**Background**

Pilots of giant-scale model aircraft want to replace petrol engines with a brushless outrunner: an electric motor whose outer drum turns and drives the propeller directly. They buy from model dealers, and fit the motor and change propellers themselves with hand tools. The maker is a small turning and milling shop with a bench for winding motors.

**Goals**

- Speed constant 185 rpm/V on 10 to 14 lithium-polymer cells; 9,600 rpm without load at 51.8 V.
- Input of 7.5 kW: 145 A for 15 s, and 100 A lasting.
- Carry a propeller of up to 0.35 kg that pulls 260 N.
- Mass of at most 2.5 kg.
- Keep the propeller on the aircraft if any one fastener works loose.
- Winding at 160 °C or less in air of 40 °C, with its temperature reported to the receiver.

**Constraints**

- Firewall: flat, with no central hole; four M5 bolts on a 90 mm square, tightened from the front.
- Cowl: 160 mm inside. From firewall to foremost point, at most 145 mm. Cables are not counted.
- Propeller: 10 mm pilot, six M4 bolts on a 34 mm circle, boss 18 to 26 mm thick. One set of bolts must serve them all.
- Controller: 8 mm bullet plugs. Receiver: three-pin servo plug.
- Air from -10 to 40 °C, with field dust.
- Rotor balanced to ISO 21940-11, grade G6.3.
- 300 motors a year, at a making cost of about 450 euros each. There is money for one dedicated press tool; beyond that, only for simple jigs and fixtures.

## Design

**What the propeller asks**

1. **Torque.** A speed constant of 185 rpm/V gives 9.55 / 185 = 0.0516 N m/A. I allow 6 A for the motor's own losses. That leaves (145 - 6) × 0.0516 = 7.2 N m for 15 s, and 4.9 N m lasting at 100 A. The other loads are 260 N of forward thrust and 9,600 rpm.

**How wide the drum may be**

2. **Drum of 118 mm.** Torque grows with the square of the diameter, so I want the widest drum possible. One that filled the 160 mm cowl would cover the firewall bolts. These stand 63.6 mm from the axis, and their 8.5 mm heads clear a 118 mm drum by 0.4 mm. The mount's four arms reach 140 mm.

3. **Stack of 105 × 20 mm.** At peak the gap carries 7.2 / (2π × 0.0525² × 0.020) = 21 kPa of shear, which I accept for 15 s with air cooling. An 86 mm stack would need 30 mm of length for the same torque, and the motor would grow towards its 145 mm limit.

**Teeth, poles and heat**

4. **30 teeth against 28 poles.** With 24 teeth there are fewer coils to wind, but the winding factor is 0.933 against 0.951, and there are 168 cogging steps a turn against 420 finer ones.

5. **Five turns a tooth.** Six groups of five teeth close into a delta with two parallel paths, each of 25 turns. The speed constant then needs a gap field of 0.0516 / (2 × 25 × 0.951 × 0.0525 × 0.020) = 1.03 T. I expect that from N42SH magnets about 3 mm thick across a 0.5 mm gap. Four turns would give about 231 rpm/V, six about 154.

6. **Sheets of 0.2 mm.** Fourteen pole pairs at full speed make 2,240 Hz. Eddy loss grows with the square of thickness, so 0.35 mm sheet would triple it. I estimate 240 W of iron loss, and 0.0045 Ω × 100² = 45 W in the cold copper, 66 W at 140 °C.

7. **Air through the middle.** It enters by six windows in the bell, passes the air gap and the 0.5 mm gaps between coils, and leaves by six vents in the back plate. Retaining compound between stack and aluminium carrier conducts heat too.

**The turning side**

8. **Magnets inside a steel ring.** At full speed each 4.2 g magnet presses outward with 0.0042 × 0.0545 × 1,005² = 230 N, and the ring carries this. A freshly charged pack of 58.8 V can reach 10,900 rpm, which adds almost 30%. Its 3 mm wall takes half a pole's flux: 1.03 × 9.5 / 2 / 3 = 1.6 T. A 2 mm wall would need 2.4 T, beyond mild steel.

9. **The drive bypasses the shaft.** Torque runs from magnets to bell, then through six M4 screws to the hub (7.2 / 0.015 / 6 = 80 N each) and six M4 bolts to the propeller (71 N each). A flanged shaft could do this, but a flange for the 30 mm screw circle needs bar of about 38 mm. For the cost aim I use a plain 42CrMo4 shaft from 16 mm bar. It is pressed into the bell and stops on a step inside the hub.

10. **Two ways to hold the propeller.** Six bolts and a central M10 × 1 nut clamp it through a 5 mm plate. M4 × 40 bolts enter the hub by 17 mm with an 18 mm boss and by 9 mm with a 26 mm boss, so one length serves.

**Bearings over a closed firewall**

11. **Both bearings sit in the stator's carrier.** A 6202 in front and a 6002 behind have their centres 31 mm apart. The rear one takes the thrust and 55 N of preload, 315 N against a static rating of 2.85 kN. The brief sets no pitch rate. At 1 rad/s a 0.35 kg, 23-inch propeller gives about 0.010 × 1,005 × 1 = 10 N m, doubled at a two-blade propeller's peaks, or 650 N per bearing.

12. **Circlip, then collar.** The firewall has no hole, so the shaft ends 1.5 mm in front of it. Thrust passes from a circlip through a shim into the rear bearing: 315 N on a 15.9 mm² groove face is 20 MPa. A collar stands behind as the second stop. On flats its two set screws would hold by friction alone, so they reach 1.5 mm into pockets in the shaft. Behind its chamfered tip each bears on 1.0 mm of wall, and one alone takes the thrust at 260 / (4 × 1.0) = 65 MPa. A wave washer under the bell preloads the bearings, whose inner rings slide on a 14.99 mm journal. Their outer rings are pressed in, which closes the races, so I order C3 clearance.

**The standing side**

13. **Stack to firewall.** A half-round tongue on every sheet takes the reaction: 7.2 / 0.027 = 267 N over nearly 20 mm. Four M5 screws pass through cross and back plate into the carrier. At 65 N of thrust an arm, the 5 mm cross sees less than 20 MPa. The propeller's 20 N m in a pitching aircraft adds up to 20 / 0.127 = 157 N on one arm, which makes about 60 MPa.

**Leads**

14. **No joint before the plugs.** The winding's own strands run on in sleeving. Each lead has 48 strands of 0.5 mm, 9.4 mm², and feeds two opposite taps; a tail to the far tap runs round the rear coil heads. A phenolic saddle and clamp hold the three leads in a gap in the back plate's rim, at least 3.5 mm from the rotor. The sensor sits in a slot between two coils, and its lead leaves the same way.

**Making 300 a year**

- Laminations: 30,000 a year, so the one press tool goes here. The strip is NO20 with bonding varnish, a grade rolled at 0.2 mm; M270-35A is numbered for 0.35 mm.
- Bell, hub, clamp plate and carrier: 7075-T6, turned, then milled or drilled, anodised. The bell's bore and spigot share one chucking, so the magnets run true.
- Back plate and cross: 6061-T6; the plate turned and milled, the cross milled.
- Magnet ring: S235 tube, turned, nickel-plated.
- Shaft: turned, its two pockets milled, its three seats ground in one set-up.
- Stator clamp ring: hard 301 stainless, laser-cut, so it needs no tool.
- Saddle and clamp: phenolic laminate, milled.
- Spacer and collar: 11SMnPb30, turned, zinc-plated.
- Bought: magnets, bearings, wire, epoxy powder, washers, circlip, screws, propeller nut, sensor, plugs and their sleeves.

**Assembly and service**

1. Bond the stack, fuse on 0.25 mm of epoxy, wind 30 coils by hand, fit the sensor, lace the leads and impregnate.
2. Shrink the ring on the bell; add hub, shaft and screws; glue in the magnets; balance. Slip on spacer and wave washer.
3. Press the bearings into the carrier, slide on the stator and screw down its clamp ring.
4. Feed the rotor in with a screw fixture, because the magnets would snatch it. Fit shim, circlip and collar, and run the collar's screws into the shaft's pockets.
5. Fit the back plate over the leads, then saddle, clamp and cross.
6. Add clamp plate, bolts and nut loosely, then the plugs.

The owner changes propellers with a 3 mm key, a deep 17 mm socket and thread lock. For bearings, the rotor is drawn in reverse order.

**Check against the brief**

- Speed constant and 9,600 rpm: to be tested; I expect 181 to 189 rpm/V.
- 7.5 kW, 145 A and 100 A: 51.8 × 145 = 7.5 kW; to be tested on the bench.
- 260 N and 0.35 kg: to be tested with a pull test; the sums for bearing and groove leave ample room. The cross's 60 MPa stands against a fatigue strength of about 95 MPa, but only at my assumed 1 rad/s; the brief must name the pitch rate, and a faster one may need a thicker cross.
- Mass: met by calculation, 2.2 kg against 2.5 kg.
- Any one fastener loose: to be tested. Screws and bolts have neighbours, and the shaft's press fit backs the nut. If the circlip fails, rotor and propeller hang on the collar behind it, so its two set screws lock into the shaft by shape, and either one holds if the other works loose.
- Winding temperature: to be tested. I estimate 60 to 100 K over the air from 290 W; hot copper makes that 306 W and up to 106 K. 15 s at peak adds about 14 K, so 160 °C at worst, with nothing in hand. The air flow must be worked out before release, and the vents enlarged if it falls short. The insulation bears 180 °C. Sensor and plug are fitted.
- Firewall: met, but thinly. Plain 8.5 mm bolt heads pass the drum by 0.4 mm; 10 mm washers would not pass.
- Cowl and length: met, 140 and 128 mm.
- Propeller bolt pattern, bosses and plugs: met. Pilot: not yet met. The shaft's 10 mm has only the general tolerance of ±0.1 mm, and at 10.1 mm it would not enter the propeller; it needs a minus tolerance such as h8.
- Cold: the ring's press fit loses 0.04 of its 0.08 mm at -10 °C, so retaining compound backs it; to be tested.
- Dust: only the bearings are shielded. The air gap is open for cooling, so grit can enter its 0.5 mm. This is unresolved: a dust test must show whether the bell's windows need a screen.
- Balance: to be tested on each rotor.
- Tooling: met, with one press tool, a drill jig and the rotor's screw fixture.
- Volume: not shown. 300 × 30 = 9,000 coils a year are wound by hand, and the bench hours must be worked out.
- Cost: not costed; parts and hours must be added up against 450 euros before release. The plain shaft, laser-cut ring and single press tool serve it; hand winding works against it.
- Iron loss: to be tested. NO20 is graded by its loss at 400 Hz, so the 240 W at 2,240 Hz stays an estimate until a motor has run.

design.py (build123d, millimetres) builds the pieces and their assembly, and ends with product, the parts list, where each made piece names the folder of its shop programs. Its other words: bodies: what moves as one, the first standing still; joins: how the copies of a body hold; joints: a tree, each at 0 in the pose drawn; flexible: thin and springy; cables: drawn only; order: each copy with the way it comes from, and how far; show: about six seconds of the product at work; stands: false if it is held, hung or bolted down; mounted: what a wall, door or bench holds; part_of: the larger machine; in_place: wound, tied or threaded where it sits; carries: the load of its use; yearly: how many are made in a year; spec: the ratings, loads, sizes and flows of such a product; drives: what moves each axis; tools: tool points with their payload; tolerances: datums, sizes and fits that matter, by piece. Part 1 of 2:

FILE: design.py
"""AXI 105 outrunner, KV 185: a 28-pole brushless motor that turns a model aircraft's propeller directly.

Each piece is built about the motor's axis, z toward the propeller. Sizes that end in _Z are
measured from the face that lies on the firewall; angles run from the side toward the viewer, upward.
"""
from math import acos, asin, cos, degrees, hypot, radians, sin, sqrt, tan

from build123d import *


AXIS_HEIGHT = 60
ROTOR_ANGLE = 12
DRUM_D = 118
LEAD_IN = 0.5
EDGE = 0.3

# Metric screws: pitch, tap drill, clearance hole, countersink
PITCH = {3: 0.5, 4: 0.7, 5: 0.8}
TAP_DRILL = {3: 2.5, 4: 3.3, 5: 4.2}
CLEARANCE = {3: 3.4, 4: 4.5, 5: 5.5}
COUNTERSINK = {4: 9.2, 5: 11.4}
COUNTERSUNK_HEAD = 2.24  # times the thread's diameter, ISO 10642
TAP_RUN_OUT = 3
DRILL_POINT = 140

# Cross mount
MOUNT_T = 5
ARMS = 4
ARM_ANGLE = 45
ARM_W = 19
ARM_TIP_R = 70
WAIST_R = 47.5
MOUNT_CHAMFER = 0.5
FIREWALL_SQUARE = 90  # four M5 bolts
MOUNT_BORE = 30  # clears the collar
PILOT_H = 1.5  # centres the cross in the back plate
PILOT_PLAY = 0.06
MOUNT_SCREW_CIRCLE = 48
MOUNT_SCREW_L = 20

# Back plate: a shallow dish with six vents
BACK_Z = MOUNT_T
BACK_H = 14.5
BACK_WEB = 5
BACK_BORE = 38
BACK_FLAT_R = 31
BACK_RIM_H = 2.2
BACK_SHOULDER = (56, 6.7)  # radius and height at which the spokes turn into the rim
BACK_HOLLOW = (52, 8.8)  # radius of the room for the coil heads, and height of its floor there
BACK_SILL = 9.2
VENTS = 6
VENT_INNER_R = 31.5
VENT_INNER_W = 20
VENT_CORNER = 4.5
BACK_SCREW_CIRCLE = 50
BACK_SCREW_ANGLES = (90, 270)
BACK_SCREW_L = 12

# Stator: 30 teeth, in a stack of 105 x 20 that lies within the magnet ring
TEETH = 30
TOOTH_PITCH = 360 / TEETH
STATOR_D = 105
STATOR_BORE = 56
STACK_Z = 21
SHEET_T = 0.2  # for 2,240 Hz: about 240 W of iron loss at full speed
SHEETS = 100
STACK_H = SHEETS * SHEET_T
TOOTH_W = 4.6
SLOT_ROOT_R = 33
SLOT_END_R = 50
SHOE_R = 51.3
SLOT_MOUTH = 2.6
SLOT_CORNER = 0.5
KEY_ANGLE = 31.5  # the tooth that carries the key
KEY_D = 6  # half-round tongue that takes the torque
KEY_R = 29
KEY_PLAY = 0.1
COAT_T = 0.25  # epoxy, in one skin over the slots and both ends of the stack
COAT_BORE = 62  # masked where the carrier and the clamp ring bear
COAT_D = 104.4  # the teeth's faces are masked too
VARNISH = 0.02
CORE_H = STACK_H + 2 * COAT_T
CORE_MID_Z = STACK_Z + STACK_H / 2

# Coils: one on each tooth, drawn as one ribbed bundle
TURNS, STRANDS, WIRE_D = 5, 12, 0.5  # wound by hand, they fill 62% of the bundle and 42% of the slot
COIL_INNER_R = 33.7
COIL_OUTER_R = 49.7
COIL_RIBS = 12
COIL_RIB_DEPTH = 0.12
COIL_END_ROUND = 1.8
COIL_GAP = 0.5  # the cooling air passes between the coils
COIL_REAR_HEAD = 2.5  # the rear heads are pressed flat for the leads
COIL_REAR_Z = STACK_Z - COAT_T - COIL_REAR_HEAD
COILS_IN_GROUP = 5

# Stator carrier
CARRIER_Z = BACK_Z + BACK_WEB
CARRIER_D = 61
SPIGOT_H = 3
SPIGOT_PLAY = 0.04
SEAT_PLAY = 0.04  # filled with retaining compound, which leads the heat across
SEAT_SHORT = 0.3  # the stack is bonded to height within 0.1; the springy clamp ring dishes by 0.14 to 0.46, and then seats
RELIEF_W, RELIEF_DEPTH = 1, 0.3  # lets the stack's sharp bore lie flat on the shoulder
TUBE_D = 40
TUBE_STEP = (39, 3)  # diameter and length of its end
TUBE_BORE = 28
TUBE_END_Z = 50
MOUNT_THREAD = 12
BACK_THREAD = 9
STATOR_THREAD = 10

# Stator clamp ring
CLAMP_RING_D = 59
CLAMP_RING_BORE = 40.8
CLAMP_RING_T = 2
STATOR_SCREWS = 6
STATOR_SCREW_CIRCLE = 49
STATOR_SCREW_L = 10

# Bearings 6202 and 6002: outside, width, outside of the inner ring
FRONT_BEARING = (35, 11, 21.4)
REAR_BEARING = (32, 9, 20.4)
FRONT_BEARING_Z = TUBE_END_Z - FRONT_BEARING[1]
REAR_BEARING_Z = 9
BEARING_PRESS = 0.02  # an N7 seat; it closes the races, so the bearings have C3 clearance

# Leads: the winding's own strands in silicone-glass sleeving, with no joint before the plugs
LINK_D = 2.4  # 12 strands, from coil to coil
TAIL_D = 4  # 24 strands, from the far tap of a phase to its near one
LEAD_D = 5.5  # 48 strands, from there to the plug
LEAD_ANGLE = 180
LEAD_BEND_R = 17
LEAD_Z = BACK_Z + BACK_SILL
FIRST_TAP = KEY_ANGLE - TOOTH_PITCH / 2
TAP_PITCH = COILS_IN_GROUP * TOOTH_PITCH
TAPS = {"U": FIRST_TAP + 3 * TAP_PITCH, "V": FIRST_TAP + TAP_PITCH, "W": FIRST_TAP + 2 * TAP_PITCH}  # the near taps; the far ones lie opposite
TRACKS = {"U": (40, 40), "V": (34, 34), "W": (47, 40)}  # radius at the far tap and at the near one
LEAD_SIDE = {"U": 1, "V": 0, "W": -1}
LEAD_CLAMP_R = 53.5
LEAD_CLAMP_W, LEAD_CLAMP_T = 6, 5
LEAD_SQUEEZE = 0.5
LEAD_CHANNEL = (17.4, LEAD_D - LEAD_SQUEEZE)  # width, depth
SADDLE_W, SADDLE_H = 21, 5  # of its bridge, which stands in the rim's gap and keeps the leads 3.5 from the rotor
SADDLE_EAR = LEAD_CHANNEL[1] / 2
RIM_GAP = SADDLE_W + 0.4  # lets the back plate pass over the leads
LEAD_SCREW_SPAN = 27
LEAD_SCREW_L = 12
PROBE_D, PROBE_L, PROBE_R = 1.4, 6, 48.9  # it lies in a slot, between two coils
PROBE_ANGLE = TAPS["W"] + TOOTH_PITCH
PROBE_LEAD_D = 1.2
PLUG_D, PLUG_PIN_L, PLUG_CUP_L, SLEEVE_D, SLEEVE_L = 8, 13, 10, 9, 20
SENSOR_PLUG = (8, 2.7, 14)

# Magnet ring and magnets
RING_Z = 20.5
RING_L = 28.5
RING_BORE = 112
POLES = 28
AIR_GAP = 0.5
MAGNET_W, MAGNET_L = 9.5, 20
MAGNET_GLUE = 0.05

# Bell: its heights count from the front end of the magnet ring
BELL_Z = RING_Z + RING_L
BELL_H = 12.5
BELL_WEB = 8  # takes the whole length of the hub screws
BELL_WEB_R = 27
BELL_FLAT_R = 21.5
BELL_SLOPE = 10
SPOKE_END_R = 53.5
SPOKE_END_ROUND = 4
BELL_SHOULDER = (56, 4.4)  # radius and height at which the spokes turn into the rim
BELL_RIM_H = 1.7
BELL_SILL = 3.2
BELL_SPIGOT_L = 9.5
BELL_SPIGOT_BORE = 106.4
BELL_PRESS = 0.08
NOTCH_W, NOTCH_DEPTH = 9.7, 1.5  # the notches space the magnets
MAGNET_Z = BELL_Z - BELL_SPIGOT_L + NOTCH_DEPTH - MAGNET_L
WINDOWS = 6
WINDOW_INNER_R = 24.5
WINDOW_OUTER_R = 52
WINDOW_INNER_W = 10.4
WINDOW_FLARE = 20
WINDOW_CORNER = 3.5
WINDOW_ROUND = 3

# Propeller hub and clamp plate
HUB_Z = BELL_Z + BELL_H
HUB_D = 49
HUB_L = 26.5
HUB_CHAMFER = 1
HUB_NECK_D, HUB_TAPER_L = 43, 21
GROOVES = 3
GROOVE_R, GROOVE_DEPTH, GROOVE_FIRST, GROOVE_PITCH = 3, 1.5, 5, 6
HUB_SCREWS = 6
HUB_SCREW_CIRCLE = 30
HUB_SCREW_ANGLE = 30
HUB_SCREW_L = 30
COUNTERBORE = (8, 4.2)
PROP_BOLTS = 6
PROP_BOLT_CIRCLE = 34
PROP_BOLT_L = 40
PROP_THREAD = 21  # bolts and nut clamp a propeller of 15 to 29 at its boss
PROP_SPACE = 24.5
PLATE_Z = HUB_Z + HUB_L + PROP_SPACE
PLATE_T = 5
PLATE_BORE = 10.2
NUT_AF, NUT_H, NUT_ANGLE = 17, 5, 16

# Shaft
SHAFT_Z = 1.5  # 1.1 clear of the firewall with the wave washer pressed flat
SHAFT_END_Z = 128
JOURNAL_D = 15
JOURNAL_PLAY = 0.01  # the inner rings slide, so that the wave washer preloads them and the rotor can be drawn
SHAFT_PRESS = 0.05
SHAFT_PLAY = 0.03
SHOULDER_D, SHOULDER_L = 12, 4  # the nut draws the step behind it against the hub, which locks the rotor on the shaft
SHOULDER_PLAY = 0.1
SHOULDER_SHORT = 0.3  # under the hub's face, so that the propeller seats on the hub
PILOT_D = 10
NUT_PITCH, NUT_THREAD_L = 1, 22  # M10 x 1
TIP_CHAMFER = 0.8

# Preload and retention of the shaft
SPACER_D, SPACER_BORE = 21, 15.1
WAVE_GAP, WAVE_T, WAVE_SQUEEZE = 0.7, 0.3, 0.2
SPACER_Z = TUBE_END_Z + WAVE_GAP
SPACER_L = HUB_Z - BELL_WEB - SPACER_Z
SHIM_D, SHIM_T = 21, 0.5  # chosen from 0.3 to 0.9 at assembly, to set the wave washer's gap
CIRCLIP_T, CIRCLIP_GROOVE_D, CIRCLIP_GROOVE_W = 1, 14.3, 1.1  # DIN 471 for a 15 mm shaft
CIRCLIP_Z = REAR_BEARING_Z - SHIM_T - CIRCLIP_T
COLLAR_D, COLLAR_L = 24, 6
COLLAR_Z = CIRCLIP_Z - COLLAR_L
SET_SCREW_L = 6
SET_POCKET_ANGLE = 90
SET_SCREW_ANGLES = (SET_POCKET_ANGLE - 90, SET_POCKET_ANGLE + 90)
SET_POCKET_D, SET_POCKET_AF = 4.3, 12  # diameter, and distance between the two floors; the screws lock the collar by shape


def polar(r, angle, z=0):
    return (r * cos(radians(angle)), r * sin(radians(angle)), z)


def outline(points, plane=Plane.XZ):
    """A closed sketch through points; a third number is the radius of the arc that leads to its point."""
    with BuildSketch(plane) as sketch:
        with BuildLine():
            for start, end in zip(points, [*points[1:], points[0]]):
                if len(end) == 3:
                    RadiusArc(start[:2], end[:2], end[2])
                else:
                    Line(start[:2], end)
        make_face()
    return sketch.sketch


def ring_section(bore, outside, length, edge):
    """Half section of a ring with four chamfered edges."""
    a, b = bore / 2, outside / 2
    return [(a + edge, 0), (b - edge, 0), (b, edge), (b, length - edge), (b - edge, length), (a + edge, length), (a, length - edge), (a, edge)]


def blind_thread(size, depth, z, way):
    """A tapped blind hole that starts at height z and runs up (way 1) or down (-1), with its drilled run-out."""
    core, drilled = TAP_DRILL[size] / 2, depth + TAP_RUN_OUT
    points = [(0, 0), (size / 2, 0), (size / 2, depth), (core, depth), (core, drilled), (0, drilled + core / tan(radians(DRILL_POINT / 2)))]
    with BuildPart() as hole:
        revolve(outline([(r, z + way * h) for r, h in points]))
    return hole.part


def wedge(inner_r, inner_w, outer_r):
    """Corners of an opening along +x whose sides flare outward."""
    outer_w = inner_w + 2 * (outer_r - inner_r) * tan(radians(WINDOW_FLARE))
    return [(inner_r, -inner_w / 2), (outer_r, -outer_w / 2), (outer_r, outer_w / 2), (inner_r, inner_w / 2)]


def openings(count, inner_r, inner_w, corner, outer_r=None):
    """A ring of windows closed at outer_r, or of pockets that run out through the rim."""
    with BuildSketch() as one:
        Polygon(*wedge(inner_r, inner_w, DRUM_D), align=None)
        if outer_r:
            Circle(outer_r, mode=Mode.INTERSECT)
        fillet([v for v in one.vertices() if v.X < DRUM_D / 2 and abs(v.Y) > EDGE], corner)
    with BuildSketch() as ring:
        with PolarLocations(0, count):
            add(one.sketch)
    return ring.sketch


def make_cross_mount():
    half, waist_start, tip_centre = ARM_W / 2, WAIST_R + ARM_W / 2, ARM_TIP_R - ARM_W / 2
    with BuildPart() as mount:
        with BuildSketch():
            Rectangle(2 * waist_start, 2 * waist_start, rotation=ARM_ANGLE)
            with PolarLocations(waist_start * sqrt(2), ARMS):
                Circle(WAIST_R, mode=Mode.SUBTRACT)
            with PolarLocations(0, ARMS // 2, ARM_ANGLE, 180):
                SlotCenterToCenter(2 * tip_centre, 2 * half)
        extrude(amount=MOUNT_T)
        chamfer(mount.faces().filter_by(Plane.XY).edges(), MOUNT_CHAMFER)
        with BuildSketch(Plane.XY.offset(MOUNT_T)):
            Circle((BACK_BORE - PILOT_PLAY) / 2)
        extrude(amount=PILOT_H)
        chamfer(mount.edges().group_by(Axis.Z)[-1], LEAD_IN)
        Hole(MOUNT_BORE / 2)
        with GridLocations(FIREWALL_SQUARE, FIREWALL_SQUARE, 2, 2):
            Hole(CLEARANCE[5] / 2)
        with Locations(Plane.XY.reverse()), PolarLocations(MOUNT_SCREW_CIRCLE / 2, ARMS, ARM_ANGLE):
            CounterSinkHole(CLEARANCE[5] / 2, COUNTERSINK[5] / 2, counter_sink_angle=90)
    return mount.part


BACK_OUTSIDE = [(BACK_FLAT_R, 0), (BACK_SHOULDER[0] - 2, BACK_SHOULDER[1] - 1.6), (*BACK_SHOULDER, -4), (DRUM_D / 2, BACK_H - BACK_RIM_H),
                (DRUM_D / 2, BACK_H - EDGE), (DRUM_D / 2 - EDGE, BACK_H)]
BACK_INSIDE = [(BACK_HOLLOW[0], BACK_H), BACK_HOLLOW, (BACK_FLAT_R, BACK_WEB), (BACK_BORE / 2 + EDGE, BACK_WEB), (BACK_BORE / 2, BACK_WEB - EDGE),
               (BACK_BORE / 2, EDGE), (BACK_BORE / 2 + EDGE, 0)]
LEAD_SCREW_SPOTS = [(-LEAD_CLAMP_R, side * LEAD_SCREW_SPAN / 2) for side in (-1, 1)]


def make_back_plate():
    with BuildPart() as plate:
        revolve(outline(BACK_OUTSIDE + BACK_INSIDE))
        extrude(openings(VENTS, VENT_INNER_R, VENT_INNER_W, VENT_CORNER), amount=BACK_SILL, mode=Mode.SUBTRACT)
        with PolarLocations(MOUNT_SCREW_CIRCLE / 2, ARMS, ARM_ANGLE):
            Hole(CLEARANCE[5] / 2)
        with Locations(Plane.XY.reverse()), Locations(*[polar(BACK_SCREW_CIRCLE / 2, a) for a in BACK_SCREW_ANGLES]):
            CounterSinkHole(CLEARANCE[4] / 2, COUNTERSINK[4] / 2, counter_sink_angle=90)
        with Locations(*LEAD_SCREW_SPOTS):
            Hole(3 / 2)  # tapped M3
        with BuildSketch(Plane.XY.offset(BACK_SILL)):
            with PolarLocations(LEAD_CLAMP_R, 1, LEAD_ANGLE):
                Rectangle(LEAD_CLAMP_R / 3, RIM_GAP)
        extrude(amount=BACK_H, mode=Mode.SUBTRACT)
    return plate.part


# The carrier's heights count from the face that seats on the back plate
SHOULDER_H = STACK_Z - CARRIER_Z
SEAT_END_H = SHOULDER_H + STACK_H - SEAT_SHORT
TUBE_H = TUBE_END_Z - CARRIER_Z
SPIGOT_R, SEAT_R = (BACK_BORE - SPIGOT_PLAY) / 2, (STATOR_BORE - SEAT_PLAY) / 2
CARRIER_REAR = [(SPIGOT_R - LEAD_IN, -SPIGOT_H), (SPIGOT_R, LEAD_IN - SPIGOT_H), (SPIGOT_R, 0), (CARRIER_D / 2 - EDGE, 0), (CARRIER_D / 2, EDGE)]
CARRIER_FRONT = [(CARRIER_D / 2, SHOULDER_H), (SEAT_R, SHOULDER_H), (SEAT_R, SEAT_END_H - LEAD_IN), (SEAT_R - LEAD_IN, SEAT_END_H), (TUBE_D / 2, SEAT_END_H),
                 (TUBE_D / 2, TUBE_H - TUBE_STEP[1] - LEAD_IN), (TUBE_STEP[0] / 2, TUBE_H - TUBE_STEP[1]), (TUBE_STEP[0] / 2, TUBE_H - LEAD_IN),
                 (TUBE_STEP[0] / 2 - LEAD_IN, TUBE_H)]
FRONT_SEAT_R, FRONT_STOP_H = (FRONT_BEARING[0] - BEARING_PRESS) / 2, FRONT_BEARING_Z - CARRIER_Z
REAR_SEAT_R, REAR_STOP_H = (REAR_BEARING[0] - BEARING_PRESS) / 2, REAR_BEARING_Z + REAR_BEARING[1] - CARRIER_Z
FRONT_SEAT = [(FRONT_SEAT_R + LEAD_IN, TUBE_H), (FRONT_SEAT_R, TUBE_H - LEAD_IN), (FRONT_SEAT_R, FRONT_STOP_H), (TUBE_BORE / 2, FRONT_STOP_H)]
REAR_SEAT = [(TUBE_BORE / 2, REAR_STOP_H), (REAR_SEAT_R, REAR_STOP_H), (REAR_SEAT_R, LEAD_IN - SPIGOT_H), (REAR_SEAT_R + LEAD_IN, -SPIGOT_H)]


def make_stator_carrier():
    with BuildPart() as carrier:
        revolve(outline(CARRIER_REAR + CARRIER_FRONT + FRONT_SEAT + REAR_SEAT))
        with BuildSketch(Plane.XY.offset(SHOULDER_H)):
            Circle(CARRIER_D)
            Circle(SEAT_R - RELIEF_DEPTH, mode=Mode.SUBTRACT)
        extrude(amount=RELIEF_W, mode=Mode.SUBTRACT)
        with BuildSketch(Plane.XY.offset(SHOULDER_H)):
            with PolarLocations(KEY_R, 1, KEY_ANGLE):
                Circle(KEY_D / 2)
        extrude(amount=STACK_H, mode=Mode.SUBTRACT)
        with PolarLocations(STATOR_SCREW_CIRCLE / 2, STATOR_SCREWS):
            add(blind_thread(4, STATOR_THREAD, SEAT_END_H, -1), mode=Mode.SUBTRACT)
        with PolarLocations(MOUNT_SCREW_CIRCLE / 2, ARMS, ARM_ANGLE):
            add(blind_thread(5, MOUNT_THREAD, 0, 1), mode=Mode.SUBTRACT)
        with Locations(*[polar(BACK_SCREW_CIRCLE / 2, a) for a in BACK_SCREW_ANGLES]):
            add(blind_thread(4, BACK_THREAD, 0, 1), mode=Mode.SUBTRACT)
    return carrier.part


def slot_half_width(r):
    """From the middle of a slot to the tooth's flank."""
    return r * tan(radians(TOOTH_PITCH / 2)) - TOOTH_W / 2 / cos(radians(TOOTH_PITCH / 2))


SLOT_SIDE = [(SLOT_ROOT_R, slot_half_width(SLOT_ROOT_R)), (SLOT_END_R, slot_half_width(SLOT_END_R)), (SHOE_R, SLOT_MOUTH / 2), (STATOR_D / 2 + 1, SLOT_MOUTH / 2)]
SLOT = [(r, -side) for r, side in SLOT_SIDE] + SLOT_SIDE[::-1]


def toothed_disc(outside, bore, coat=0):
    """The stator's outline, with a tooth along +x; a coat narrows the slots."""
    with BuildSketch() as slot:
        Polygon(*SLOT, align=None)
        fillet([v for v in slot.vertices() if v.X < STATOR_D / 2], SLOT_CORNER)
        if coat:
            offset(amount=-coat)
    with BuildSketch() as disc:
        Circle(outside / 2)
        Circle(bore / 2, mode=Mode.SUBTRACT)
        with PolarLocations(0, TEETH, TOOTH_PITCH / 2):
            add(slot.sketch, mode=Mode.SUBTRACT)
    return disc.sketch


def make_lamination():
    with BuildPart() as lamination:
        with BuildSketch():
            add(toothed_disc(STATOR_D, STATOR_BORE))
            with Locations((KEY_R, 0)):
                Circle((KEY_D - KEY_PLAY) / 2)
        extrude(amount=SHEET_T)
    return lamination.part


def make_stator_insulation():
    """It wraps the corners that the wire is pulled round; their rounding is left off"""
    with BuildPart() as coat:
        extrude(toothed_disc(COAT_D, COAT_BORE, COAT_T), amount=CORE_H / 2, both=True)
        extrude(toothed_disc(STATOR_D, STATOR_BORE), amount=STACK_H / 2, both=True, mode=Mode.SUBTRACT)
    return coat.part


def coil_half_width(r):
    return r * tan(radians(TOOTH_PITCH / 2)) - COIL_GAP / 2


def make_coil():
    """The bundle of wire round one tooth, which lies along +x; it is as thick round the corners as in the slots."""
    last_crest = COIL_OUTER_R - COIL_END_ROUND
    step = (last_crest - COIL_INNER_R) / (2 * COIL_RIBS - 0.5)
    wave = step**2 / (4 * COIL_RIB_DEPTH) + COIL_RIB_DEPTH / 4
    ribs = [(r, coil_half_width(r) - COIL_RIB_DEPTH / 2, wave * (-1) ** (k + 1)) for k, r in enumerate(COIL_INNER_R + k * step for k in range(2 * COIL_RIBS))]
    section = [(COIL_INNER_R, 0), ribs[0][:2], *ribs[1:], (COIL_OUTER_R, ribs[-1][1] - COIL_END_ROUND, 1.5 * COIL_END_ROUND), (COIL_OUTER_R, 0)]
    head = Plane.XY.offset(STACK_H / 2)
    with BuildPart() as coil:
        extrude(outline(section, head), amount=STACK_H / 2, dir=(0, 0, -1))
        mirror(about=Plane.XZ)
        revolve(outline(section, head), Axis(head.origin, head.x_dir), 180)
        mirror(about=Plane.XY)
        Box(DRUM_D, TOOTH_W + 2 * (COAT_T + VARNISH), CORE_H + 2 * VARNISH, mode=Mode.SUBTRACT)
        split(bisect_by=Plane.XY.offset(COIL_REAR_Z - CORE_MID_Z))
    return coil.part


def lead_bar():
    """The outline that saddle and clamp share, with the holes for their two screws."""
    with BuildSketch() as bar:
        SlotCenterToCenter(LEAD_SCREW_SPAN, LEAD_CLAMP_W)
        with GridLocations(LEAD_SCREW_SPAN, 0, 2, 1):
            Circle(CLEARANCE[3] / 2, mode=Mode.SUBTRACT)
    return bar.sketch


def make_lead_saddle():
    """Its ears seat on the back plate's sill at z = 0, and the leads lie side by side in its channel."""
    with BuildPart() as saddle:
        extrude(lead_bar(), amount=-SADDLE_EAR)
        with BuildSketch():
            Rectangle(SADDLE_W, LEAD_CLAMP_W)
        extrude(amount=SADDLE_H)
        with BuildSketch(Plane.XZ):
            Rectangle(*LEAD_CHANNEL)
        extrude(amount=LEAD_CLAMP_W, both=True, mode=Mode.SUBTRACT)
    return saddle.part


def make_lead_clamp():
    """It closes the saddle's channel, and squeezes the leads."""
    with BuildPart() as clamp:
        extrude(lead_bar(), amount=-LEAD_CLAMP_T)
    return clamp.part


def make_stator_clamp_ring():
    with BuildPart() as ring:
        with BuildSketch():
            Circle(CLAMP_RING_D / 2)
            Circle(CLAMP_RING_BORE / 2, mode=Mode.SUBTRACT)
            with PolarLocations(STATOR_SCREW_CIRCLE / 2, STATOR_SCREWS):
                Circle(CLEARANCE[4] / 2, mode=Mode.SUBTRACT)
        extrude(amount=CLAMP_RING_T)
    return ring.part


def make_magnet_ring():
    with BuildPart() as ring:
        revolve(outline(ring_section(RING_BORE, DRUM_D, RING_L, EDGE)))
    return ring.part


def make_magnet():
    with BuildPart() as magnet:
        with BuildSketch():
            Circle(RING_BORE / 2 - MAGNET_GLUE)
            Circle(STATOR_D / 2 + AIR_GAP, mode=Mode.SUBTRACT)
            Rectangle(RING_BORE, MAGNET_W, align=(Align.MIN, Align.CENTER), mode=Mode.INTERSECT)
        extrude(amount=MAGNET_L)
    return magnet.part


def bell_face(r):
    """Height of the spokes' conical face."""
    return BELL_H - (r - BELL_FLAT_R) * tan(radians(BELL_SLOPE))


BELL_SPIGOT_R = (RING_BORE + BELL_PRESS) / 2
BELL_EDGE = [(SPOKE_END_R, bell_face(SPOKE_END_R)), (*BELL_SHOULDER, SPOKE_END_ROUND), (DRUM_D / 2, BELL_RIM_H)]
BELL_SPIGOT = [(DRUM_D / 2, 0), (BELL_SPIGOT_R, 0), (BELL_SPIGOT_R, LEAD_IN - BELL_SPIGOT_L), (BELL_SPIGOT_R - EDGE, -BELL_SPIGOT_L)]
BELL_HOLLOW = [(BELL_SPIGOT_BORE / 2, -BELL_SPIGOT_L), (BELL_SPIGOT_BORE / 2, 0), (BELL_WEB_R, BELL_H - BELL_WEB), (JOURNAL_D / 2 + LEAD_IN, BELL_H - BELL_WEB),
               (JOURNAL_D / 2, BELL_H - BELL_WEB + LEAD_IN), (JOURNAL_D / 2, BELL_H - EDGE), (JOURNAL_D / 2 + EDGE, BELL_H)]


def make_bell():
    reach = DRUM_D / 2 + WINDOW_ROUND
    with BuildPart() as bell:
        # Spokes, with rounded edges
        revolve(outline([(0, -BELL_SPIGOT_L), (reach, -BELL_SPIGOT_L), (reach, bell_face(reach)), (BELL_FLAT_R - 1, bell_face(BELL_FLAT_R - 1)), (0, bell_face(BELL_FLAT_R - 1))]))
        extrude(openings(WINDOWS, WINDOW_INNER_R, WINDOW_INNER_W, WINDOW_CORNER), amount=2 * BELL_H, both=True, mode=Mode.SUBTRACT)
        cone_edges = bell.faces().filter_by(GeomType.CONE).edges()
        fillet([e for e in cone_edges if BELL_FLAT_R < hypot((e @ 0.5).X, (e @ 0.5).Y) < DRUM_D / 2], WINDOW_ROUND)
        # The rim under their ends
        with BuildSketch(Plane.XY.offset(BELL_SILL)):
            Circle(reach)
            add(openings(WINDOWS, WINDOW_INNER_R, WINDOW_INNER_W, WINDOW_CORNER, WINDOW_OUTER_R), mode=Mode.SUBTRACT)
        extrude(amount=-BELL_SILL - BELL_SPIGOT_L)
        # The turned shape
        revolve(outline([(SPOKE_END_R - 1, BELL_H), *BELL_EDGE, *BELL_SPIGOT, *BELL_HOLLOW]), mode=Mode.INTERSECT)
        with BuildSketch(Plane.XY.offset(-BELL_SPIGOT_L)):
            with PolarLocations(RING_BORE / 2, POLES):
                Rectangle(NOTCH_W, NOTCH_W)
        extrude(amount=NOTCH_DEPTH, mode=Mode.SUBTRACT)
        with PolarLocations(HUB_SCREW_CIRCLE / 2, HUB_SCREWS, HUB_SCREW_ANGLE):
            Hole(4 / 2)  # tapped M4
    return bell.part


HUB_OUTSIDE = [(HUB_NECK_D / 2, 0), (HUB_D / 2, HUB_TAPER_L), (HUB_D / 2, HUB_L - HUB_CHAMFER), (HUB_D / 2 - HUB_CHAMFER, HUB_L)]
HUB_STEP_H = HUB_L - SHOULDER_L
HUB_BORE = [(SHOULDER_D / 2 + EDGE, HUB_L), (SHOULDER_D / 2, HUB_L - EDGE), (SHOULDER_D / 2, HUB_STEP_H + EDGE), (SHOULDER_D / 2 + EDGE, HUB_STEP_H),
            (JOURNAL_D / 2, HUB_STEP_H), (JOURNAL_D / 2, LEAD_IN), (JOURNAL_D / 2 + LEAD_IN, 0)]
GROOVE_CENTRES = [((HUB_NECK_D + (HUB_D - HUB_NECK_D) * h / HUB_TAPER_L) / 2 - GROOVE_DEPTH + GROOVE_R, h)
                  for h in (GROOVE_FIRST + k * GROOVE_PITCH for k in range(GROOVES))]


def make_propeller_hub():
    with BuildPart() as hub:
        revolve(outline(HUB_OUTSIDE + HUB_BORE))
        with BuildSketch(Plane.XZ):
            with Locations(*GROOVE_CENTRES):
                Circle(GROOVE_R)
        revolve(mode=Mode.SUBTRACT)
        with Locations((0, 0, HUB_L)), PolarLocations(HUB_SCREW_CIRCLE / 2, HUB_SCREWS, HUB_SCREW_ANGLE):
            CounterBoreHole(CLEARANCE[4] / 2, COUNTERBORE[0] / 2, COUNTERBORE[1])
        with PolarLocations(PROP_BOLT_CIRCLE / 2, PROP_BOLTS):
            add(blind_thread(4, PROP_THREAD, HUB_L, -1), mode=Mode.SUBTRACT)
    return hub.part


PLATE_OUTSIDE = [(HUB_D / 2 - EDGE, 0), (HUB_D / 2, EDGE), (HUB_D / 2, PLATE_T - HUB_CHAMFER), (HUB_D / 2 - HUB_CHAMFER, PLATE_T)]


def make_clamp_plate():
    with BuildPart() as plate:
        revolve(outline([(PLATE_BORE / 2, 0), *PLATE_OUTSIDE, (PLATE_BORE / 2, PLATE_T)]))
        with PolarLocations(PROP_BOLT_CIRCLE / 2, PROP_BOLTS):
            Hole(CLEARANCE[4] / 2)
    return plate.part


# The shaft's heights count from the face where the hub lies on the bell
SHAFT_REAR_H, SHAFT_FRONT_H = SHAFT_Z - HUB_Z, SHAFT_END_Z - HUB_Z
CIRCLIP_GROOVE_H = CIRCLIP_Z + CIRCLIP_T - CIRCLIP_GROOVE_W - HUB_Z
JOURNAL_R, PRESS_R, HUB_SEAT_R = (JOURNAL_D - JOURNAL_PLAY) / 2, (JOURNAL_D + SHAFT_PRESS) / 2, (JOURNAL_D - SHAFT_PLAY) / 2
SHOULDER_R = SHOULDER_D / 2 - SHOULDER_PLAY
SHAFT_SEATS = [(JOURNAL_R - LEAD_IN, SHAFT_REAR_H), (JOURNAL_R, SHAFT_REAR_H + LEAD_IN), (JOURNAL_R, -BELL_WEB - LEAD_IN), (PRESS_R, -BELL_WEB),
               (PRESS_R, -LEAD_IN), (HUB_SEAT_R, 0), (HUB_SEAT_R, HUB_STEP_H - EDGE), (HUB_SEAT_R - EDGE, HUB_STEP_H)]
SHAFT_FRONT = [(SHOULDER_R, HUB_STEP_H), (SHOULDER_R, HUB_L - SHOULDER_SHORT), (PILOT_D / 2, HUB_L - SHOULDER_SHORT),
               (PILOT_D / 2, SHAFT_FRONT_H - TIP_CHAMFER), (PILOT_D / 2 - TIP_CHAMFER, SHAFT_FRONT_H)]


def make_shaft():
    with BuildPart() as shaft:
        revolve(outline([(0, SHAFT_REAR_H), *SHAFT_SEATS, *SHAFT_FRONT, (0, SHAFT_FRONT_H)]))
        with BuildSketch(Plane.XY.offset(CIRCLIP_GROOVE_H)):
            Circle(JOURNAL_D)
            Circle(CIRCLIP_GROOVE_D / 2, mode=Mode.SUBTRACT)
        extrude(amount=CIRCLIP_GROOVE_W, mode=Mode.SUBTRACT)
        for side in (-1, 1):
            with BuildSketch(Plane.XZ.offset(side * SET_POCKET_AF / 2)):
                with Locations((0, COLLAR_Z + COLLAR_L / 2 - HUB_Z)):
                    Circle(SET_POCKET_D / 2)
            extrude(amount=side * JOURNAL_D, mode=Mode.SUBTRACT)
    return shaft.part


def make_bearing_spacer():
    with BuildPart() as spacer:
        revolve(outline(ring_section(SPACER_BORE, SPACER_D, SPACER_L, EDGE)))
    return spacer.part


def make_shaft_collar():
    with BuildPart() as collar:
        revolve(outline(ring_section(SPACER_BORE, COLLAR_D, COLLAR_L, EDGE)))
        with Locations(Plane.XZ), Locations((0, COLLAR_L / 2)):
            Hole(4 / 2)  # tapped M4
    return collar.part


# Bought parts


def shank(size, length):
    tip = 0.12 * size
    return [(0, -length), (size / 2 - tip, -length), (size / 2, tip - length)]


def cap_screw(size, length):
    """ISO 4762"""
    head, key = {3: (5.5, 2.5), 4: (7, 3)}[size]
    with BuildPart() as screw:
        revolve(outline([*shank(size, length), (size / 2, 0), (head / 2, 0), (head / 2, 0.9 * size), (head / 2 - 0.1 * size, size, -0.1 * size), (0, size)]))
        with BuildSketch(Plane.XY.offset(size)):
            RegularPolygon(key / 2, 6, major_radius=False)
        extrude(amount=-0.55 * size, mode=Mode.SUBTRACT)
    return screw.part


def countersunk_screw(size, length):
    """ISO 10642"""
    head, key = COUNTERSUNK_HEAD * size, {4: 2.5, 5: 3}[size]
    with BuildPart() as screw:
        revolve(outline([*shank(size, length), (size / 2, (size - head) / 2), (head / 2, 0), (0, 0)]))
        with BuildSketch():
            RegularPolygon(key / 2, 6, major_radius=False)
        extrude(amount=-0.44 * size, mode=Mode.SUBTRACT)
    return screw.part


def make_stator_screw():
    """ISO 7045 M4"""
    with BuildPart() as screw:
        revolve(outline([*shank(4, STATOR_SCREW_L), (2, 0), (4, 0), (4, 2), (1.5, 3.1, -7), (0, 3.1)]))
        with BuildSketch(Plane.XY.offset(3.1)):
            Rectangle(4.4, 1)
            Rectangle(1, 4.4)
        extrude(amount=-2, mode=Mode.SUBTRACT)
    return screw.part


def make_set_screw():
    """ISO 4026 M4"""
    with BuildPart() as screw:
        revolve(outline([*shank(4, SET_SCREW_L), (2, 0), (0, 0)]))
        with BuildSketch():
            RegularPolygon(1, 6, major_radius=False)
        extrude(amount=-2, mode=Mode.SUBTRACT)
    return screw.part


def make_propeller_nut():
    """DIN 439 M10 x 1"""
    with BuildPart() as nut:
        with BuildSketch():
            RegularPolygon(NUT_AF / 2, 6, major_radius=False, rotation=30)
        extrude(amount=NUT_H)
        land, corner = NUT_AF / 2 - EDGE, NUT_AF / 2 + 1.7
        drop = (corner - land) * tan(radians(30))
        revolve(outline([(PILOT_D / 2, 0), (land, 0), (corner, drop), (corner, NUT_H - drop), (land, NUT_H), (PILOT_D / 2, NUT_H)]), mode=Mode.INTERSECT)
    return nut.part


def plain_ring(bore, outside, length):
    with BuildPart() as ring:
        with BuildSketch():
            Circle(outside / 2)
            Circle(bore / 2, mode=Mode.SUBTRACT)
        extrude(amount=length)
    return ring.part


def inner_ring(bearing):
    return plain_ring(JOURNAL_D, bearing[2], bearing[1])


def outer_ring(bearing):
    """With its balls and the two shields, which lie a little under the faces."""
    r, width, inner, shield = bearing[0] / 2, bearing[1], bearing[2] / 2 + 0.1, bearing[0] / 2 - 2.5
    with BuildPart() as ring:
        revolve(outline([(inner, EDGE), (shield, EDGE), (shield, 0), (r - LEAD_IN, 0), (r, LEAD_IN), (r, width - LEAD_IN), (r - LEAD_IN, width), (shield, width),
                         (shield, width - EDGE), (inner, width - EDGE)]))
    return ring.part


def make_wave_washer():
    # Its three waves are drawn as one bow, a little higher than the gap that it sits in
    r, rise = SPACER_D / 2, WAVE_GAP + WAVE_SQUEEZE - WAVE_T
    bow = r**2 / (2 * rise) + rise / 2
    with BuildPart() as washer:
        extrude(outline([(-r, WAVE_T), (r, WAVE_T, bow), (r, 0), (-r, 0, -bow)]), amount=r, both=True)
        with BuildSketch():
            Circle(r - EDGE)
            Circle(SPACER_BORE / 2 + 0.1, mode=Mode.SUBTRACT)
        extrude(amount=2 * WAVE_GAP, mode=Mode.INTERSECT)
    return washer.part


def make_circlip():
    """DIN 471 15 x 1"""
    with BuildPart() as clip:
        with BuildSketch():
            with Locations((-0.4, 0)):
                Circle(CIRCLIP_GROOVE_D / 2 + 1.8)
            with Locations((9, 0)), GridLocations(0, 4.6, 1, 2):
                Circle(1.9)
                Circle(0.85, mode=Mode.SUBTRACT)
            Circle(CIRCLIP_GROOVE_D / 2, mode=Mode.SUBTRACT)
            Rectangle(JOURNAL_D, 1.4, align=(Align.MIN, Align.CENTER), mode=Mode.SUBTRACT)
        extrude(amount=CIRCLIP_T)
    return clip.part


def make_temperature_probe():
    with BuildPart() as probe:
        Cylinder(PROBE_D / 2, PROBE_L, align=(Align.CENTER, Align.CENTER, Align.MIN))
        fillet(probe.edges().group_by(Axis.Z)[-1], LEAD_IN)
    return probe.part


def make_bullet_plug():
    """The solder cup lies below z = 0, the slit pin above."""
    r = PLUG_D / 2
    with BuildPart() as plug:
        revolve(outline([(0, -2), (r - 0.7, -2), (r - 0.7, -PLUG_CUP_L), (r, -PLUG_CUP_L), (r, 0), (r - 0.8, 0.8), (r - 0.8, 2), (r, 4), (r, PLUG_PIN_L - 1),
                         (r - 1, PLUG_PIN_L), (r - 2, PLUG_PIN_L), (r - 2, 3), (0, 3)]))
        with BuildSketch(Plane.XY.offset(PLUG_PIN_L)):
            Rectangle(2 * PLUG_D, 0.5)
            Rectangle(0.5, 2 * PLUG_D)
        extrude(amount=4 - PLUG_PIN_L, mode=Mode.SUBTRACT)
    return plug.part


def make_plug_sleeve():
    """Shrunk over the cup and the end of the lead."""
    r, neck, wall = PLUG_D / 2, LEAD_D / 2 + 0.05, (SLEEVE_D - PLUG_D) / 2
    inside = [(r, 0), (r, -PLUG_CUP_L), (neck, -PLUG_CUP_L - 3), (neck, -SLEEVE_L)]
    with BuildPart() as sleeve:
        revolve(outline(inside + [(x + wall, z) for x, z in inside[::-1]]))
    return sleeve.part


def make_sensor_plug():
    """Three-pin servo plug, keyed by two chamfers."""
    with BuildPart() as plug:
        with BuildSketch() as face:
            Rectangle(*SENSOR_PLUG[:2])
            chamfer(face.vertices().group_by(Axis.Y)[-1], 0.7)
        extrude(amount=SENSOR_PLUG[2])
        with BuildSketch(Plane.XY.offset(SENSOR_PLUG[2])):
            with GridLocations(2.54, 0, 3, 1):
                Rectangle(1, 1)
        extrude(amount=-6, mode=Mode.SUBTRACT)
    return plug.part


# The motor lies along x, its propeller end toward -x
MOTOR = Plane((0, 0, AXIS_HEIGHT), x_dir=(0, -1, 0), z_dir=(-1, 0, 0))
FLIP = Rot(180, 0, 0)


def fixed(z, angle=0, r=0):
    return MOTOR.location * Rot(0, 0, angle) * Pos(r, 0, z)


def turning(z, angle=0, r=0):
    return fixed(z, ROTOR_ANGLE + angle, r)


def spot(r, angle, z):
    return list(MOTOR.from_local_coords(polar(r, angle, z)))


def around(count, first=0):
    return [first + 360 * k / count for k in range(count)]


PLUG_X, PLUG_Y, PLUG_SPACING = 24, 30, 11
PLUG_SPOTS = {phase: (PLUG_X - side * PLUG_SPACING, PLUG_Y, SLEEVE_D / 2) for phase, side in LEAD_SIDE.items()}
SENSOR_PLUG_SPOT = (PLUG_X + 2 * PLUG_SPACING, PLUG_Y + SLEEVE_L, SENSOR_PLUG[1] / 2)


def sunk(size):
    """How far a countersunk head lies under the face."""
    return (COUNTERSINK[size] - COUNTERSUNK_HEAD * size) / 2


def lying(place):
    return Plane(place, x_dir=(1, 0, 0), z_dir=(0, -1, 0)).location

if __name__ == "__main__":
    lamination, coil, magnet = make_lamination(), make_coil(), make_magnet()
    plug, sleeve = make_bullet_plug(), make_plug_sleeve()
    mount_screw, back_screw = countersunk_screw(5, MOUNT_SCREW_L), countersunk_screw(4, BACK_SCREW_L)
    hub_screw, prop_bolt, lead_screw = cap_screw(4, HUB_SCREW_L), cap_screw(4, PROP_BOLT_L), cap_screw(3, LEAD_SCREW_L)
    stator_screw, set_screw = make_stator_screw(), make_set_screw()
    assembly = Compound(children=[
        fixed(0) * make_cross_mount(),  # Cross mount-1
        fixed(BACK_Z) * make_back_plate(),  # Back plate-1
        fixed(CARRIER_Z) * make_stator_carrier(),  # Stator carrier-1
        *[fixed(sunk(5), a, MOUNT_SCREW_CIRCLE / 2) * FLIP * mount_screw for a in around(ARMS, ARM_ANGLE)],  # Mount screw, thread lock
        *[fixed(BACK_Z + sunk(4), a, BACK_SCREW_CIRCLE / 2) * FLIP * back_screw for a in BACK_SCREW_ANGLES],  # Back plate screw
        *[fixed(STACK_Z + k * SHEET_T, KEY_ANGLE) * lamination for k in range(SHEETS)],  # Stator lamination
        fixed(CORE_MID_Z, KEY_ANGLE) * make_stator_insulation(),  # Stator insulation-1
        *[fixed(CORE_MID_Z, a) * coil for a in around(TEETH, KEY_ANGLE)],  # Coil
        fixed(STACK_Z + STACK_H) * make_stator_clamp_ring(),  # Stator clamp ring-1
        *[fixed(STACK_Z + STACK_H + CLAMP_RING_T, a, STATOR_SCREW_CIRCLE / 2) * stator_screw for a in around(STATOR_SCREWS)],  # Stator screw, thread lock
        fixed(LEAD_Z, LEAD_ANGLE, LEAD_CLAMP_R) * Rot(0, 0, 90) * make_lead_saddle(),  # Lead saddle-1
        fixed(LEAD_Z - SADDLE_EAR, LEAD_ANGLE, LEAD_CLAMP_R) * Rot(0, 0, 90) * make_lead_clamp(),  # Lead clamp-1
        *[fixed(LEAD_Z - SADDLE_EAR - LEAD_CLAMP_T) * Pos(x, y) * FLIP * lead_screw for x, y in LEAD_SCREW_SPOTS],  # Lead clamp screw, thread lock
        fixed(STACK_Z, PROBE_ANGLE, PROBE_R) * make_temperature_probe(),  # Temperature sensor-1
        *[lying(place) * plug for place in PLUG_SPOTS.values()],  # Bullet plug
        *[lying(place) * sleeve for place in PLUG_SPOTS.values()],  # Plug sleeve
        lying(SENSOR_PLUG_SPOT) * make_sensor_plug(),  # Sensor plug-1
        fixed(FRONT_BEARING_Z) * outer_ring(FRONT_BEARING),  # Front bearing outer ring-1
        fixed(REAR_BEARING_Z) * outer_ring(REAR_BEARING),  # Rear bearing outer ring-1
        turning(FRONT_BEARING_Z) * inner_ring(FRONT_BEARING),  # Front bearing inner ring-1
        turning(REAR_BEARING_Z) * inner_ring(REAR_BEARING),  # Rear bearing inner ring-1
        turning(HUB_Z, SET_POCKET_ANGLE) * make_shaft(),  # Shaft-1
        turning(BELL_Z) * make_bell(),  # Bell-1
        turning(RING_Z) * make_magnet_ring(),  # Magnet ring-1
        *[turning(MAGNET_Z, a) * magnet for a in around(POLES)[0::2]],  # North magnet
        *[turning(MAGNET_Z, a) * magnet for a in around(POLES)[1::2]],  # South magnet
        turning(HUB_Z) * make_propeller_hub(),  # Propeller hub-1
        *[turning(HUB_Z + HUB_L - COUNTERBORE[1], a, HUB_SCREW_CIRCLE / 2) * hub_screw for a in around(HUB_SCREWS, HUB_SCREW_ANGLE)],  # Hub screw, thread lock
        turning(PLATE_Z) * make_clamp_plate(),  # Clamp plate-1
        *[turning(PLATE_Z + PLATE_T, a, PROP_BOLT_CIRCLE / 2) * prop_bolt for a in around(PROP_BOLTS)],  # Propeller bolt, thread lock
        turning(PLATE_Z + PLATE_T, NUT_ANGLE) * make_propeller_nut(),  # Propeller nut-1
        turning(SPACER_Z) * make_bearing_spacer(),  # Bearing spacer-1
        turning(TUBE_END_Z - WAVE_SQUEEZE / 2) * make_wave_washer(),  # Wave washer-1
        turning(REAR_BEARING_Z - SHIM_T) * plain_ring(SPACER_BORE, SHIM_D, SHIM_T),  # Shim-1
        turning(CIRCLIP_Z) * make_circlip(),  # Circlip-1
        turning(COLLAR_Z, SET_POCKET_ANGLE) * make_shaft_collar(),  # Shaft collar-1
        *[turning(COLLAR_Z + COLLAR_L / 2, a, SET_POCKET_AF / 2 + SET_SCREW_L) * Rot(0, 90, 0) * set_screw for a in SET_SCREW_ANGLES],  # Collar set screw, thread lock
    ])


def copies(name, count):
    return [f"{name}-{k + 1}" for k in range(count)]


def made(name, material, finish, **more):
    return {name: {"folder": name.lower().replace(" ", "_"), "material": material, "finish": finish, **more}}


def coils_beside(slot_angle):
    k = round((slot_angle - KEY_ANGLE) / TOOTH_PITCH + 0.5)
    return [f"Coil-{(k - 1) % TEETH + 1}", f"Coil-{k % TEETH + 1}"]


def heading(angle):
    return list(MOTOR.from_local_coords(polar(1, angle)) - MOTOR.origin)


def to_the_floor(start, end):
    """Half a turn from the rim outward, down and back to a plug, drifting rearward."""
    r, drift = (start[2] - end[2]) / 2, end[0] - start[0]
    turns = [radians(a) for a in range(0, 181, 45)]
    return [["stator", [start[0] + drift * (1 - cos(a)) / 2, start[1] + r * sin(a), start[2] - r * (1 - cos(a))],
             list(Vector(drift * sin(a) / 2, r * cos(a), -r * sin(a)).normalized())] for a in turns]


def sampled(curve, steps):
    """Points and directions along a curve from 0 to 1, which is given about the motor's axis."""
    at = lambda t: MOTOR.from_local_coords(curve(t))
    return [["stator", list(at(k / steps)), list((at((k + 0.01) / steps) - at((k - 0.01) / steps)).normalized())] for k in range(steps + 1)]


def outward(distance, side, z):
    """A point by its distance along the way out, and its distance beside it."""
    return Vector(distance, side, z).rotate(Axis.Z, LEAD_ANGLE)


def way_round(phase):
    return 1 if TAPS[phase] < LEAD_ANGLE else -1


def phase_tail(phase, colour):
    """Half a turn on the rear coil heads, from the far tap into the lead's sleeve."""
    (far, near), way = TRACKS[phase], way_round(phase)
    track = lambda t: polar(far + (near - far) * t, TAPS[phase] - way * 180 * (1 - t), COIL_REAR_Z - TAIL_D / 2)
    return {"d": TAIL_D, "finish": colour, "through": sampled(track, 9)}


def phase_lead(phase, colour):
    """From the near tap along the coil heads, round one bend into the saddle, and on to the plug."""
    r, way, side, level = TRACKS[phase][1], way_round(phase), LEAD_SIDE[phase] * LEAD_D, COIL_REAR_Z - LEAD_D / 2
    reach, aside = r + LEAD_BEND_R, side - way * LEAD_BEND_R
    turn, start = degrees(acos(abs(aside) / reach)), LEAD_ANGLE + degrees(asin(aside / reach))

    def track(t):
        return polar(r, TAPS[phase] + (start - TAPS[phase]) * t, level)

    def bend(t):
        back, across, _ = polar(LEAD_BEND_R, 90 - turn * (1 - t))
        return outward(sqrt(reach**2 - aside**2) - back, aside + way * across, level + (LEAD_Z - level) * sin(radians(90 * t)) ** 2)

    x, y, z = PLUG_SPOTS[phase]
    return {"d": LEAD_D, "finish": colour, "through": [
        *sampled(track, 1 + int(abs(start - TAPS[phase]) / 20))[:-1], *sampled(bend, 3),
        *to_the_floor(list(MOTOR.from_local_coords(outward(DRUM_D / 2 + LEAD_D - side, side, LEAD_Z))), (x, y, z)),
        ["stator", [x, y + 2, z], [0, -1, 0]]]}


def sensor_lead():
    """Out of its slot, across to the corner of the saddle's channel, and on to its plug."""
    x, y, _ = polar(PROBE_R, PROBE_ANGLE - LEAD_ANGLE)
    bend, side, z = 3.5 * PROBE_LEAD_D, (PROBE_LEAD_D - LEAD_CHANNEL[0]) / 2, LEAD_Z + SADDLE_EAR - PROBE_LEAD_D / 2
    at = lambda *point: list(MOTOR.from_local_coords(outward(*point)))
    return {"d": PROBE_LEAD_D, "finish": "black rubber", "through": [
        ["stator", at(x, y, STACK_Z), REARWARD],
        ["stator", at(x, y, z + bend), REARWARD],
        ["stator", at(x, y + bend, z), heading(LEAD_ANGLE + 90)],
        ["stator", at(x + side - y - bend, side, z), heading(LEAD_ANGLE)],
        *to_the_floor(at(DRUM_D / 2 + 2 * PLUG_SPACING, side, z), SENSOR_PLUG_SPOT),
        ["stator", list(SENSOR_PLUG_SPOT), [0, -1, 0]]]}


def coil_link(slot_angle):
    """The wire passes from one tooth's root to the next on the yoke's rear coat, under the leads."""
    r, z = COIL_INNER_R - LINK_D / 2, STACK_Z - COAT_T - LINK_D / 2
    ends = [slot_angle + side * TOOTH_PITCH / 2 for side in (-1, 1)]
    return {"d": LINK_D, "finish": "copper", "through": [["stator", spot(r, a, z), heading(a + 90)] for a in ends]}


BLACK = "#2a3242 anodised aluminium"
FORWARD, REARWARD = [-1, 0, 0], [1, 0, 0]
SLEEVES = {"U": "red silicone", "V": "black silicone", "W": "yellow silicone"}
FRONT_BEARING_RINGS = ["Front bearing outer ring-1", "Front bearing inner ring-1"]
REAR_BEARING_RINGS = ["Rear bearing outer ring-1", "Rear bearing inner ring-1"]
LAMINATIONS = copies("Stator lamination", SHEETS)
SET_SCREWS = copies("Collar set screw, thread lock", len(SET_SCREW_ANGLES))
MAGNETS = copies("North magnet", POLES // 2) + copies("South magnet", POLES // 2)
MAGNET = {"material": "sintered neodymium", "finish": "nickel", "grams": 4.2}
BEARING = {"material": "bearing steel 100Cr6", "finish": "steel"}

# Speed constant 185 rpm/V, so 0.0516 N m/A; 14 cells; the idle current only turns the motor itself
# At the rated point the stator sheds about 290 W, iron and copper, and runs 60 to 100 K over the air: its insulation bears 180 C
KV, VOLTS, IDLE_AMPS, RATED_AMPS, PEAK_AMPS = 185, 51.8, 6, 100, 145
TORQUE_PER_AMP = 9.55 / KV

product = {
    "name": "AXI 105 brushless outrunner motor, KV 185",
    "yearly": 300,
    "part_of": "model aircraft",
    "stands": False,
    "mounted": ["Cross mount-1"],
    "pieces": {
        **made("Cross mount", "aluminium 6061-T6", BLACK),
        **made("Back plate", "aluminium 6061-T6", BLACK),
        **made("Stator carrier", "aluminium 7075-T6", BLACK),
        **made("Stator lamination", "electrical steel NO20", "steel"),
        **made("Stator clamp ring", "stainless spring steel 301", "stainless steel"),
        **made("Lead saddle", "phenolic laminate", "black plastic"),
        **made("Lead clamp", "phenolic laminate", "black plastic"),
        **made("Shaft", "alloy steel 42CrMo4", "steel", threads=[
            {"male": True, "d": PILOT_D, "pitch": NUT_PITCH, "from": [0, 0, SHAFT_FRONT_H], "to": [0, 0, SHAFT_FRONT_H - NUT_THREAD_L]}]),
        **made("Bell", "aluminium 7075-T6", BLACK),
        **made("Magnet ring", "mild steel S235", "nickel"),
        **made("Propeller hub", "aluminium 7075-T6", BLACK),
        **made("Clamp plate", "aluminium 7075-T6", BLACK),
        **made("Bearing spacer", "free-cutting steel 11SMnPb30", "zinc steel"),
        **made("Shaft collar", "free-cutting steel 11SMnPb30", "zinc steel"),
        # Only the powder and the wire are bought; the hot stack is dipped in the one, and wound by hand with the other
        "Stator insulation": {"bought": f"epoxy resin powder, insulation class H, 180 C, fused on the stack {COAT_T} thick", "material": "epoxy resin",
                              "finish": "#1f4a66 plastic", "grams": 13},
        "Coil": {"bought": f"enamelled copper wire {WIRE_D} mm, 200 C, wound on the tooth: {TURNS} turns of {STRANDS} strands", "material": "copper", "finish": "copper", "grams": 7},
        "North magnet": {"bought": "arc magnet N42SH 20 x 9.5 x 3, north inward", **MAGNET},
        "South magnet": {"bought": "arc magnet N42SH 20 x 9.5 x 3, south inward", **MAGNET},
        "Front bearing outer ring": {"bought": "BEARING 6202-2Z C3", **BEARING},
        "Front bearing inner ring": {"bought": "BEARING 6202-2Z C3", **BEARING},
        "Rear bearing outer ring": {"bought": "BEARING 6002-2Z C3", **BEARING},
        "Rear bearing inner ring": {"bought": "BEARING 6002-2Z C3", **BEARING},
        "Wave washer": {"bought": "wave spring washer 15.3 x 20.4 x 0.3, three waves, free height 1.2, 55 N at 0.7", "material": "spring steel", "finish": "blackened steel", "flexible": True},
        "Shim": {"bought": "shim washer DIN 988 15 x 21 x 0.5", "material": "spring steel", "finish": "steel"},
        "Circlip": {"bought": "circlip DIN 471 15 x 1", "material": "spring steel", "finish": "blackened steel", "flexible": True},
        "Mount screw, thread lock": {"bought": f"ISO10642 M5x{MOUNT_SCREW_L}"},
        "Back plate screw": {"bought": f"ISO10642 M4x{BACK_SCREW_L}"},
        "Stator screw, thread lock": {"bought": f"ISO7045 M4x{STATOR_SCREW_L}"},
        "Lead clamp screw, thread lock": {"bought": f"ISO4762 M3x{LEAD_SCREW_L}"},
        "Hub screw, thread lock": {"bought": f"ISO4762 M4x{HUB_SCREW_L}", "finish": "zinc steel"},
        "Propeller bolt, thread lock": {"bought": f"ISO4762 M4x{PROP_BOLT_L}", "finish": "zinc steel"},
        "Collar set screw, thread lock": {"bought": f"ISO4026 M4x{SET_SCREW_L}"},
        "Propeller nut": {"bought": "thin hexagon nut DIN 439 M10 x 1", "material": "stainless steel 304", "finish": "stainless steel",
                          "threads": [{"male": False, "d": PILOT_D, "pitch": NUT_PITCH, "from": [0, 0, 0], "to": [0, 0, NUT_H]}]},
        "Temperature sensor": {"bought": "telemetry temperature sensor, NTC 10k, 200 C", "material": "epoxy", "finish": "black plastic"},
        "Bullet plug": {"bought": "gold bullet plug 8 mm, 170 A", "material": "brass", "finish": "gold", "grams": 6},
        "Plug sleeve": {"bought": "heat-shrink tube 12 / 4 x 20", "material": "polyolefin", "finish": "black plastic", "grams": 0.3},
        "Sensor plug": {"bought": "servo plug JR 3-pin, 3 A", "material": "PA6", "finish": "black plastic", "grams": 0.5},
    },
    "tolerances": {
        "Cross mount": {"general": "ISO 2768-fH", "datums": [[BACK_BORE / 2 + 2, 0, MOUNT_T], [(BACK_BORE - PILOT_PLAY) / 2, 0, MOUNT_T + LEAD_IN]], "features": [
            {"at": [(BACK_BORE - PILOT_PLAY) / 2, 0, MOUNT_T + LEAD_IN], "size": "h8"}]},
        "Back plate": {"general": "ISO 2768-fH", "datums": [[BACK_BORE / 2 + 2, 0, BACK_WEB], [BACK_BORE / 2, 0, BACK_WEB / 2]], "features": [
            {"at": [BACK_BORE / 2, 0, BACK_WEB / 2], "size": "H8"}]},
        "Stator carrier": {"general": "ISO 2768-fH", "datums": [[SPIGOT_R + 1, 0, 0], [-SEAT_R, 0, SEAT_END_H / 2]], "features": [
            {"at": [-SEAT_R, 0, SEAT_END_H / 2], "size": "h6"},
            {"at": [SPIGOT_R, 0, -SPIGOT_H / 2], "size": "h7", "position": 0.03},
            {"at": [-SEAT_R - 1, 0, SHOULDER_H], "place": 0.03},
            {"at": [0, STATOR_SCREW_CIRCLE / 2, SEAT_END_H], "place": 0.03},
            {"at": [FRONT_SEAT_R, 0, TUBE_H - 5], "size": "JS7", "position": 0.02, "ra": 0.8},
            {"at": [REAR_SEAT_R, 0, REAR_STOP_H - 5], "size": "JS7", "position": 0.03, "ra": 0.8}]},
        "Stator lamination": {"general": "ISO 2768-fH", "features": [
            {"at": [-STATOR_BORE / 2, 0, SHEET_T / 2], "size": [-0.02, 0.07]},
            {"at": [STATOR_D / 2, 0, SHEET_T / 2], "size": "h10"}]},
        "Shaft": {"general": "ISO 2768-fH", "datums": [[SHOULDER_R + 1, 0, HUB_STEP_H], [JOURNAL_R, 0, SHAFT_REAR_H / 2]], "features": [
            {"at": [JOURNAL_R, 0, SHAFT_REAR_H / 2], "size": "h5", "ra": 0.4},
            {"at": [PRESS_R, 0, -BELL_WEB / 2], "size": "js6", "position": 0.01},
            {"at": [HUB_SEAT_R, 0, HUB_STEP_H / 2], "size": "js6", "position": 0.01},
            {"at": [CIRCLIP_GROOVE_D / 2, 0, CIRCLIP_GROOVE_H + CIRCLIP_GROOVE_W / 2], "size": "h11", "ra": 1.6}]},
        "Bell": {"general": "ISO 2768-fH", "datums": [[JOURNAL_D / 2 + 2, 0, BELL_H], [JOURNAL_D / 2, 0, BELL_H - BELL_WEB / 2]], "features": [
            {"at": [JOURNAL_D / 2, 0, BELL_H - BELL_WEB / 2], "size": "H7"},
            {"at": [BELL_SPIGOT_R, 0, -BELL_SPIGOT_L / 2], "size": "js7", "position": 0.03}]},
        "Propeller hub": {"general": "ISO 2768-fH", "datums": [[HUB_NECK_D / 2 - 1, 0, 0], [JOURNAL_D / 2, 0, HUB_L / 2]], "features": [
            {"at": [JOURNAL_D / 2, 0, HUB_L / 2], "size": "H7"},
            {"at": [SHOULDER_R + 1, 0, HUB_STEP_H], "place": 0.03}]},
        "Magnet ring": {"general": "ISO 2768-fH", "features": [{"at": [RING_BORE / 2, 0, RING_L / 2], "size": "JS7"}]},
    },
    "bodies": {
        "stator": ["Cross mount-1"],
        "rotor": ["Shaft-1", "Bell-1", "Magnet ring-1", *MAGNETS, "Propeller hub-1", *copies("Hub screw, thread lock", HUB_SCREWS), "Clamp plate-1",
                  *copies("Propeller bolt, thread lock", PROP_BOLTS), "Propeller nut-1", "Bearing spacer-1", "Wave washer-1", "Shim-1", "Circlip-1", "Shaft collar-1",
                  *SET_SCREWS, FRONT_BEARING_RINGS[1], REAR_BEARING_RINGS[1]],
    },
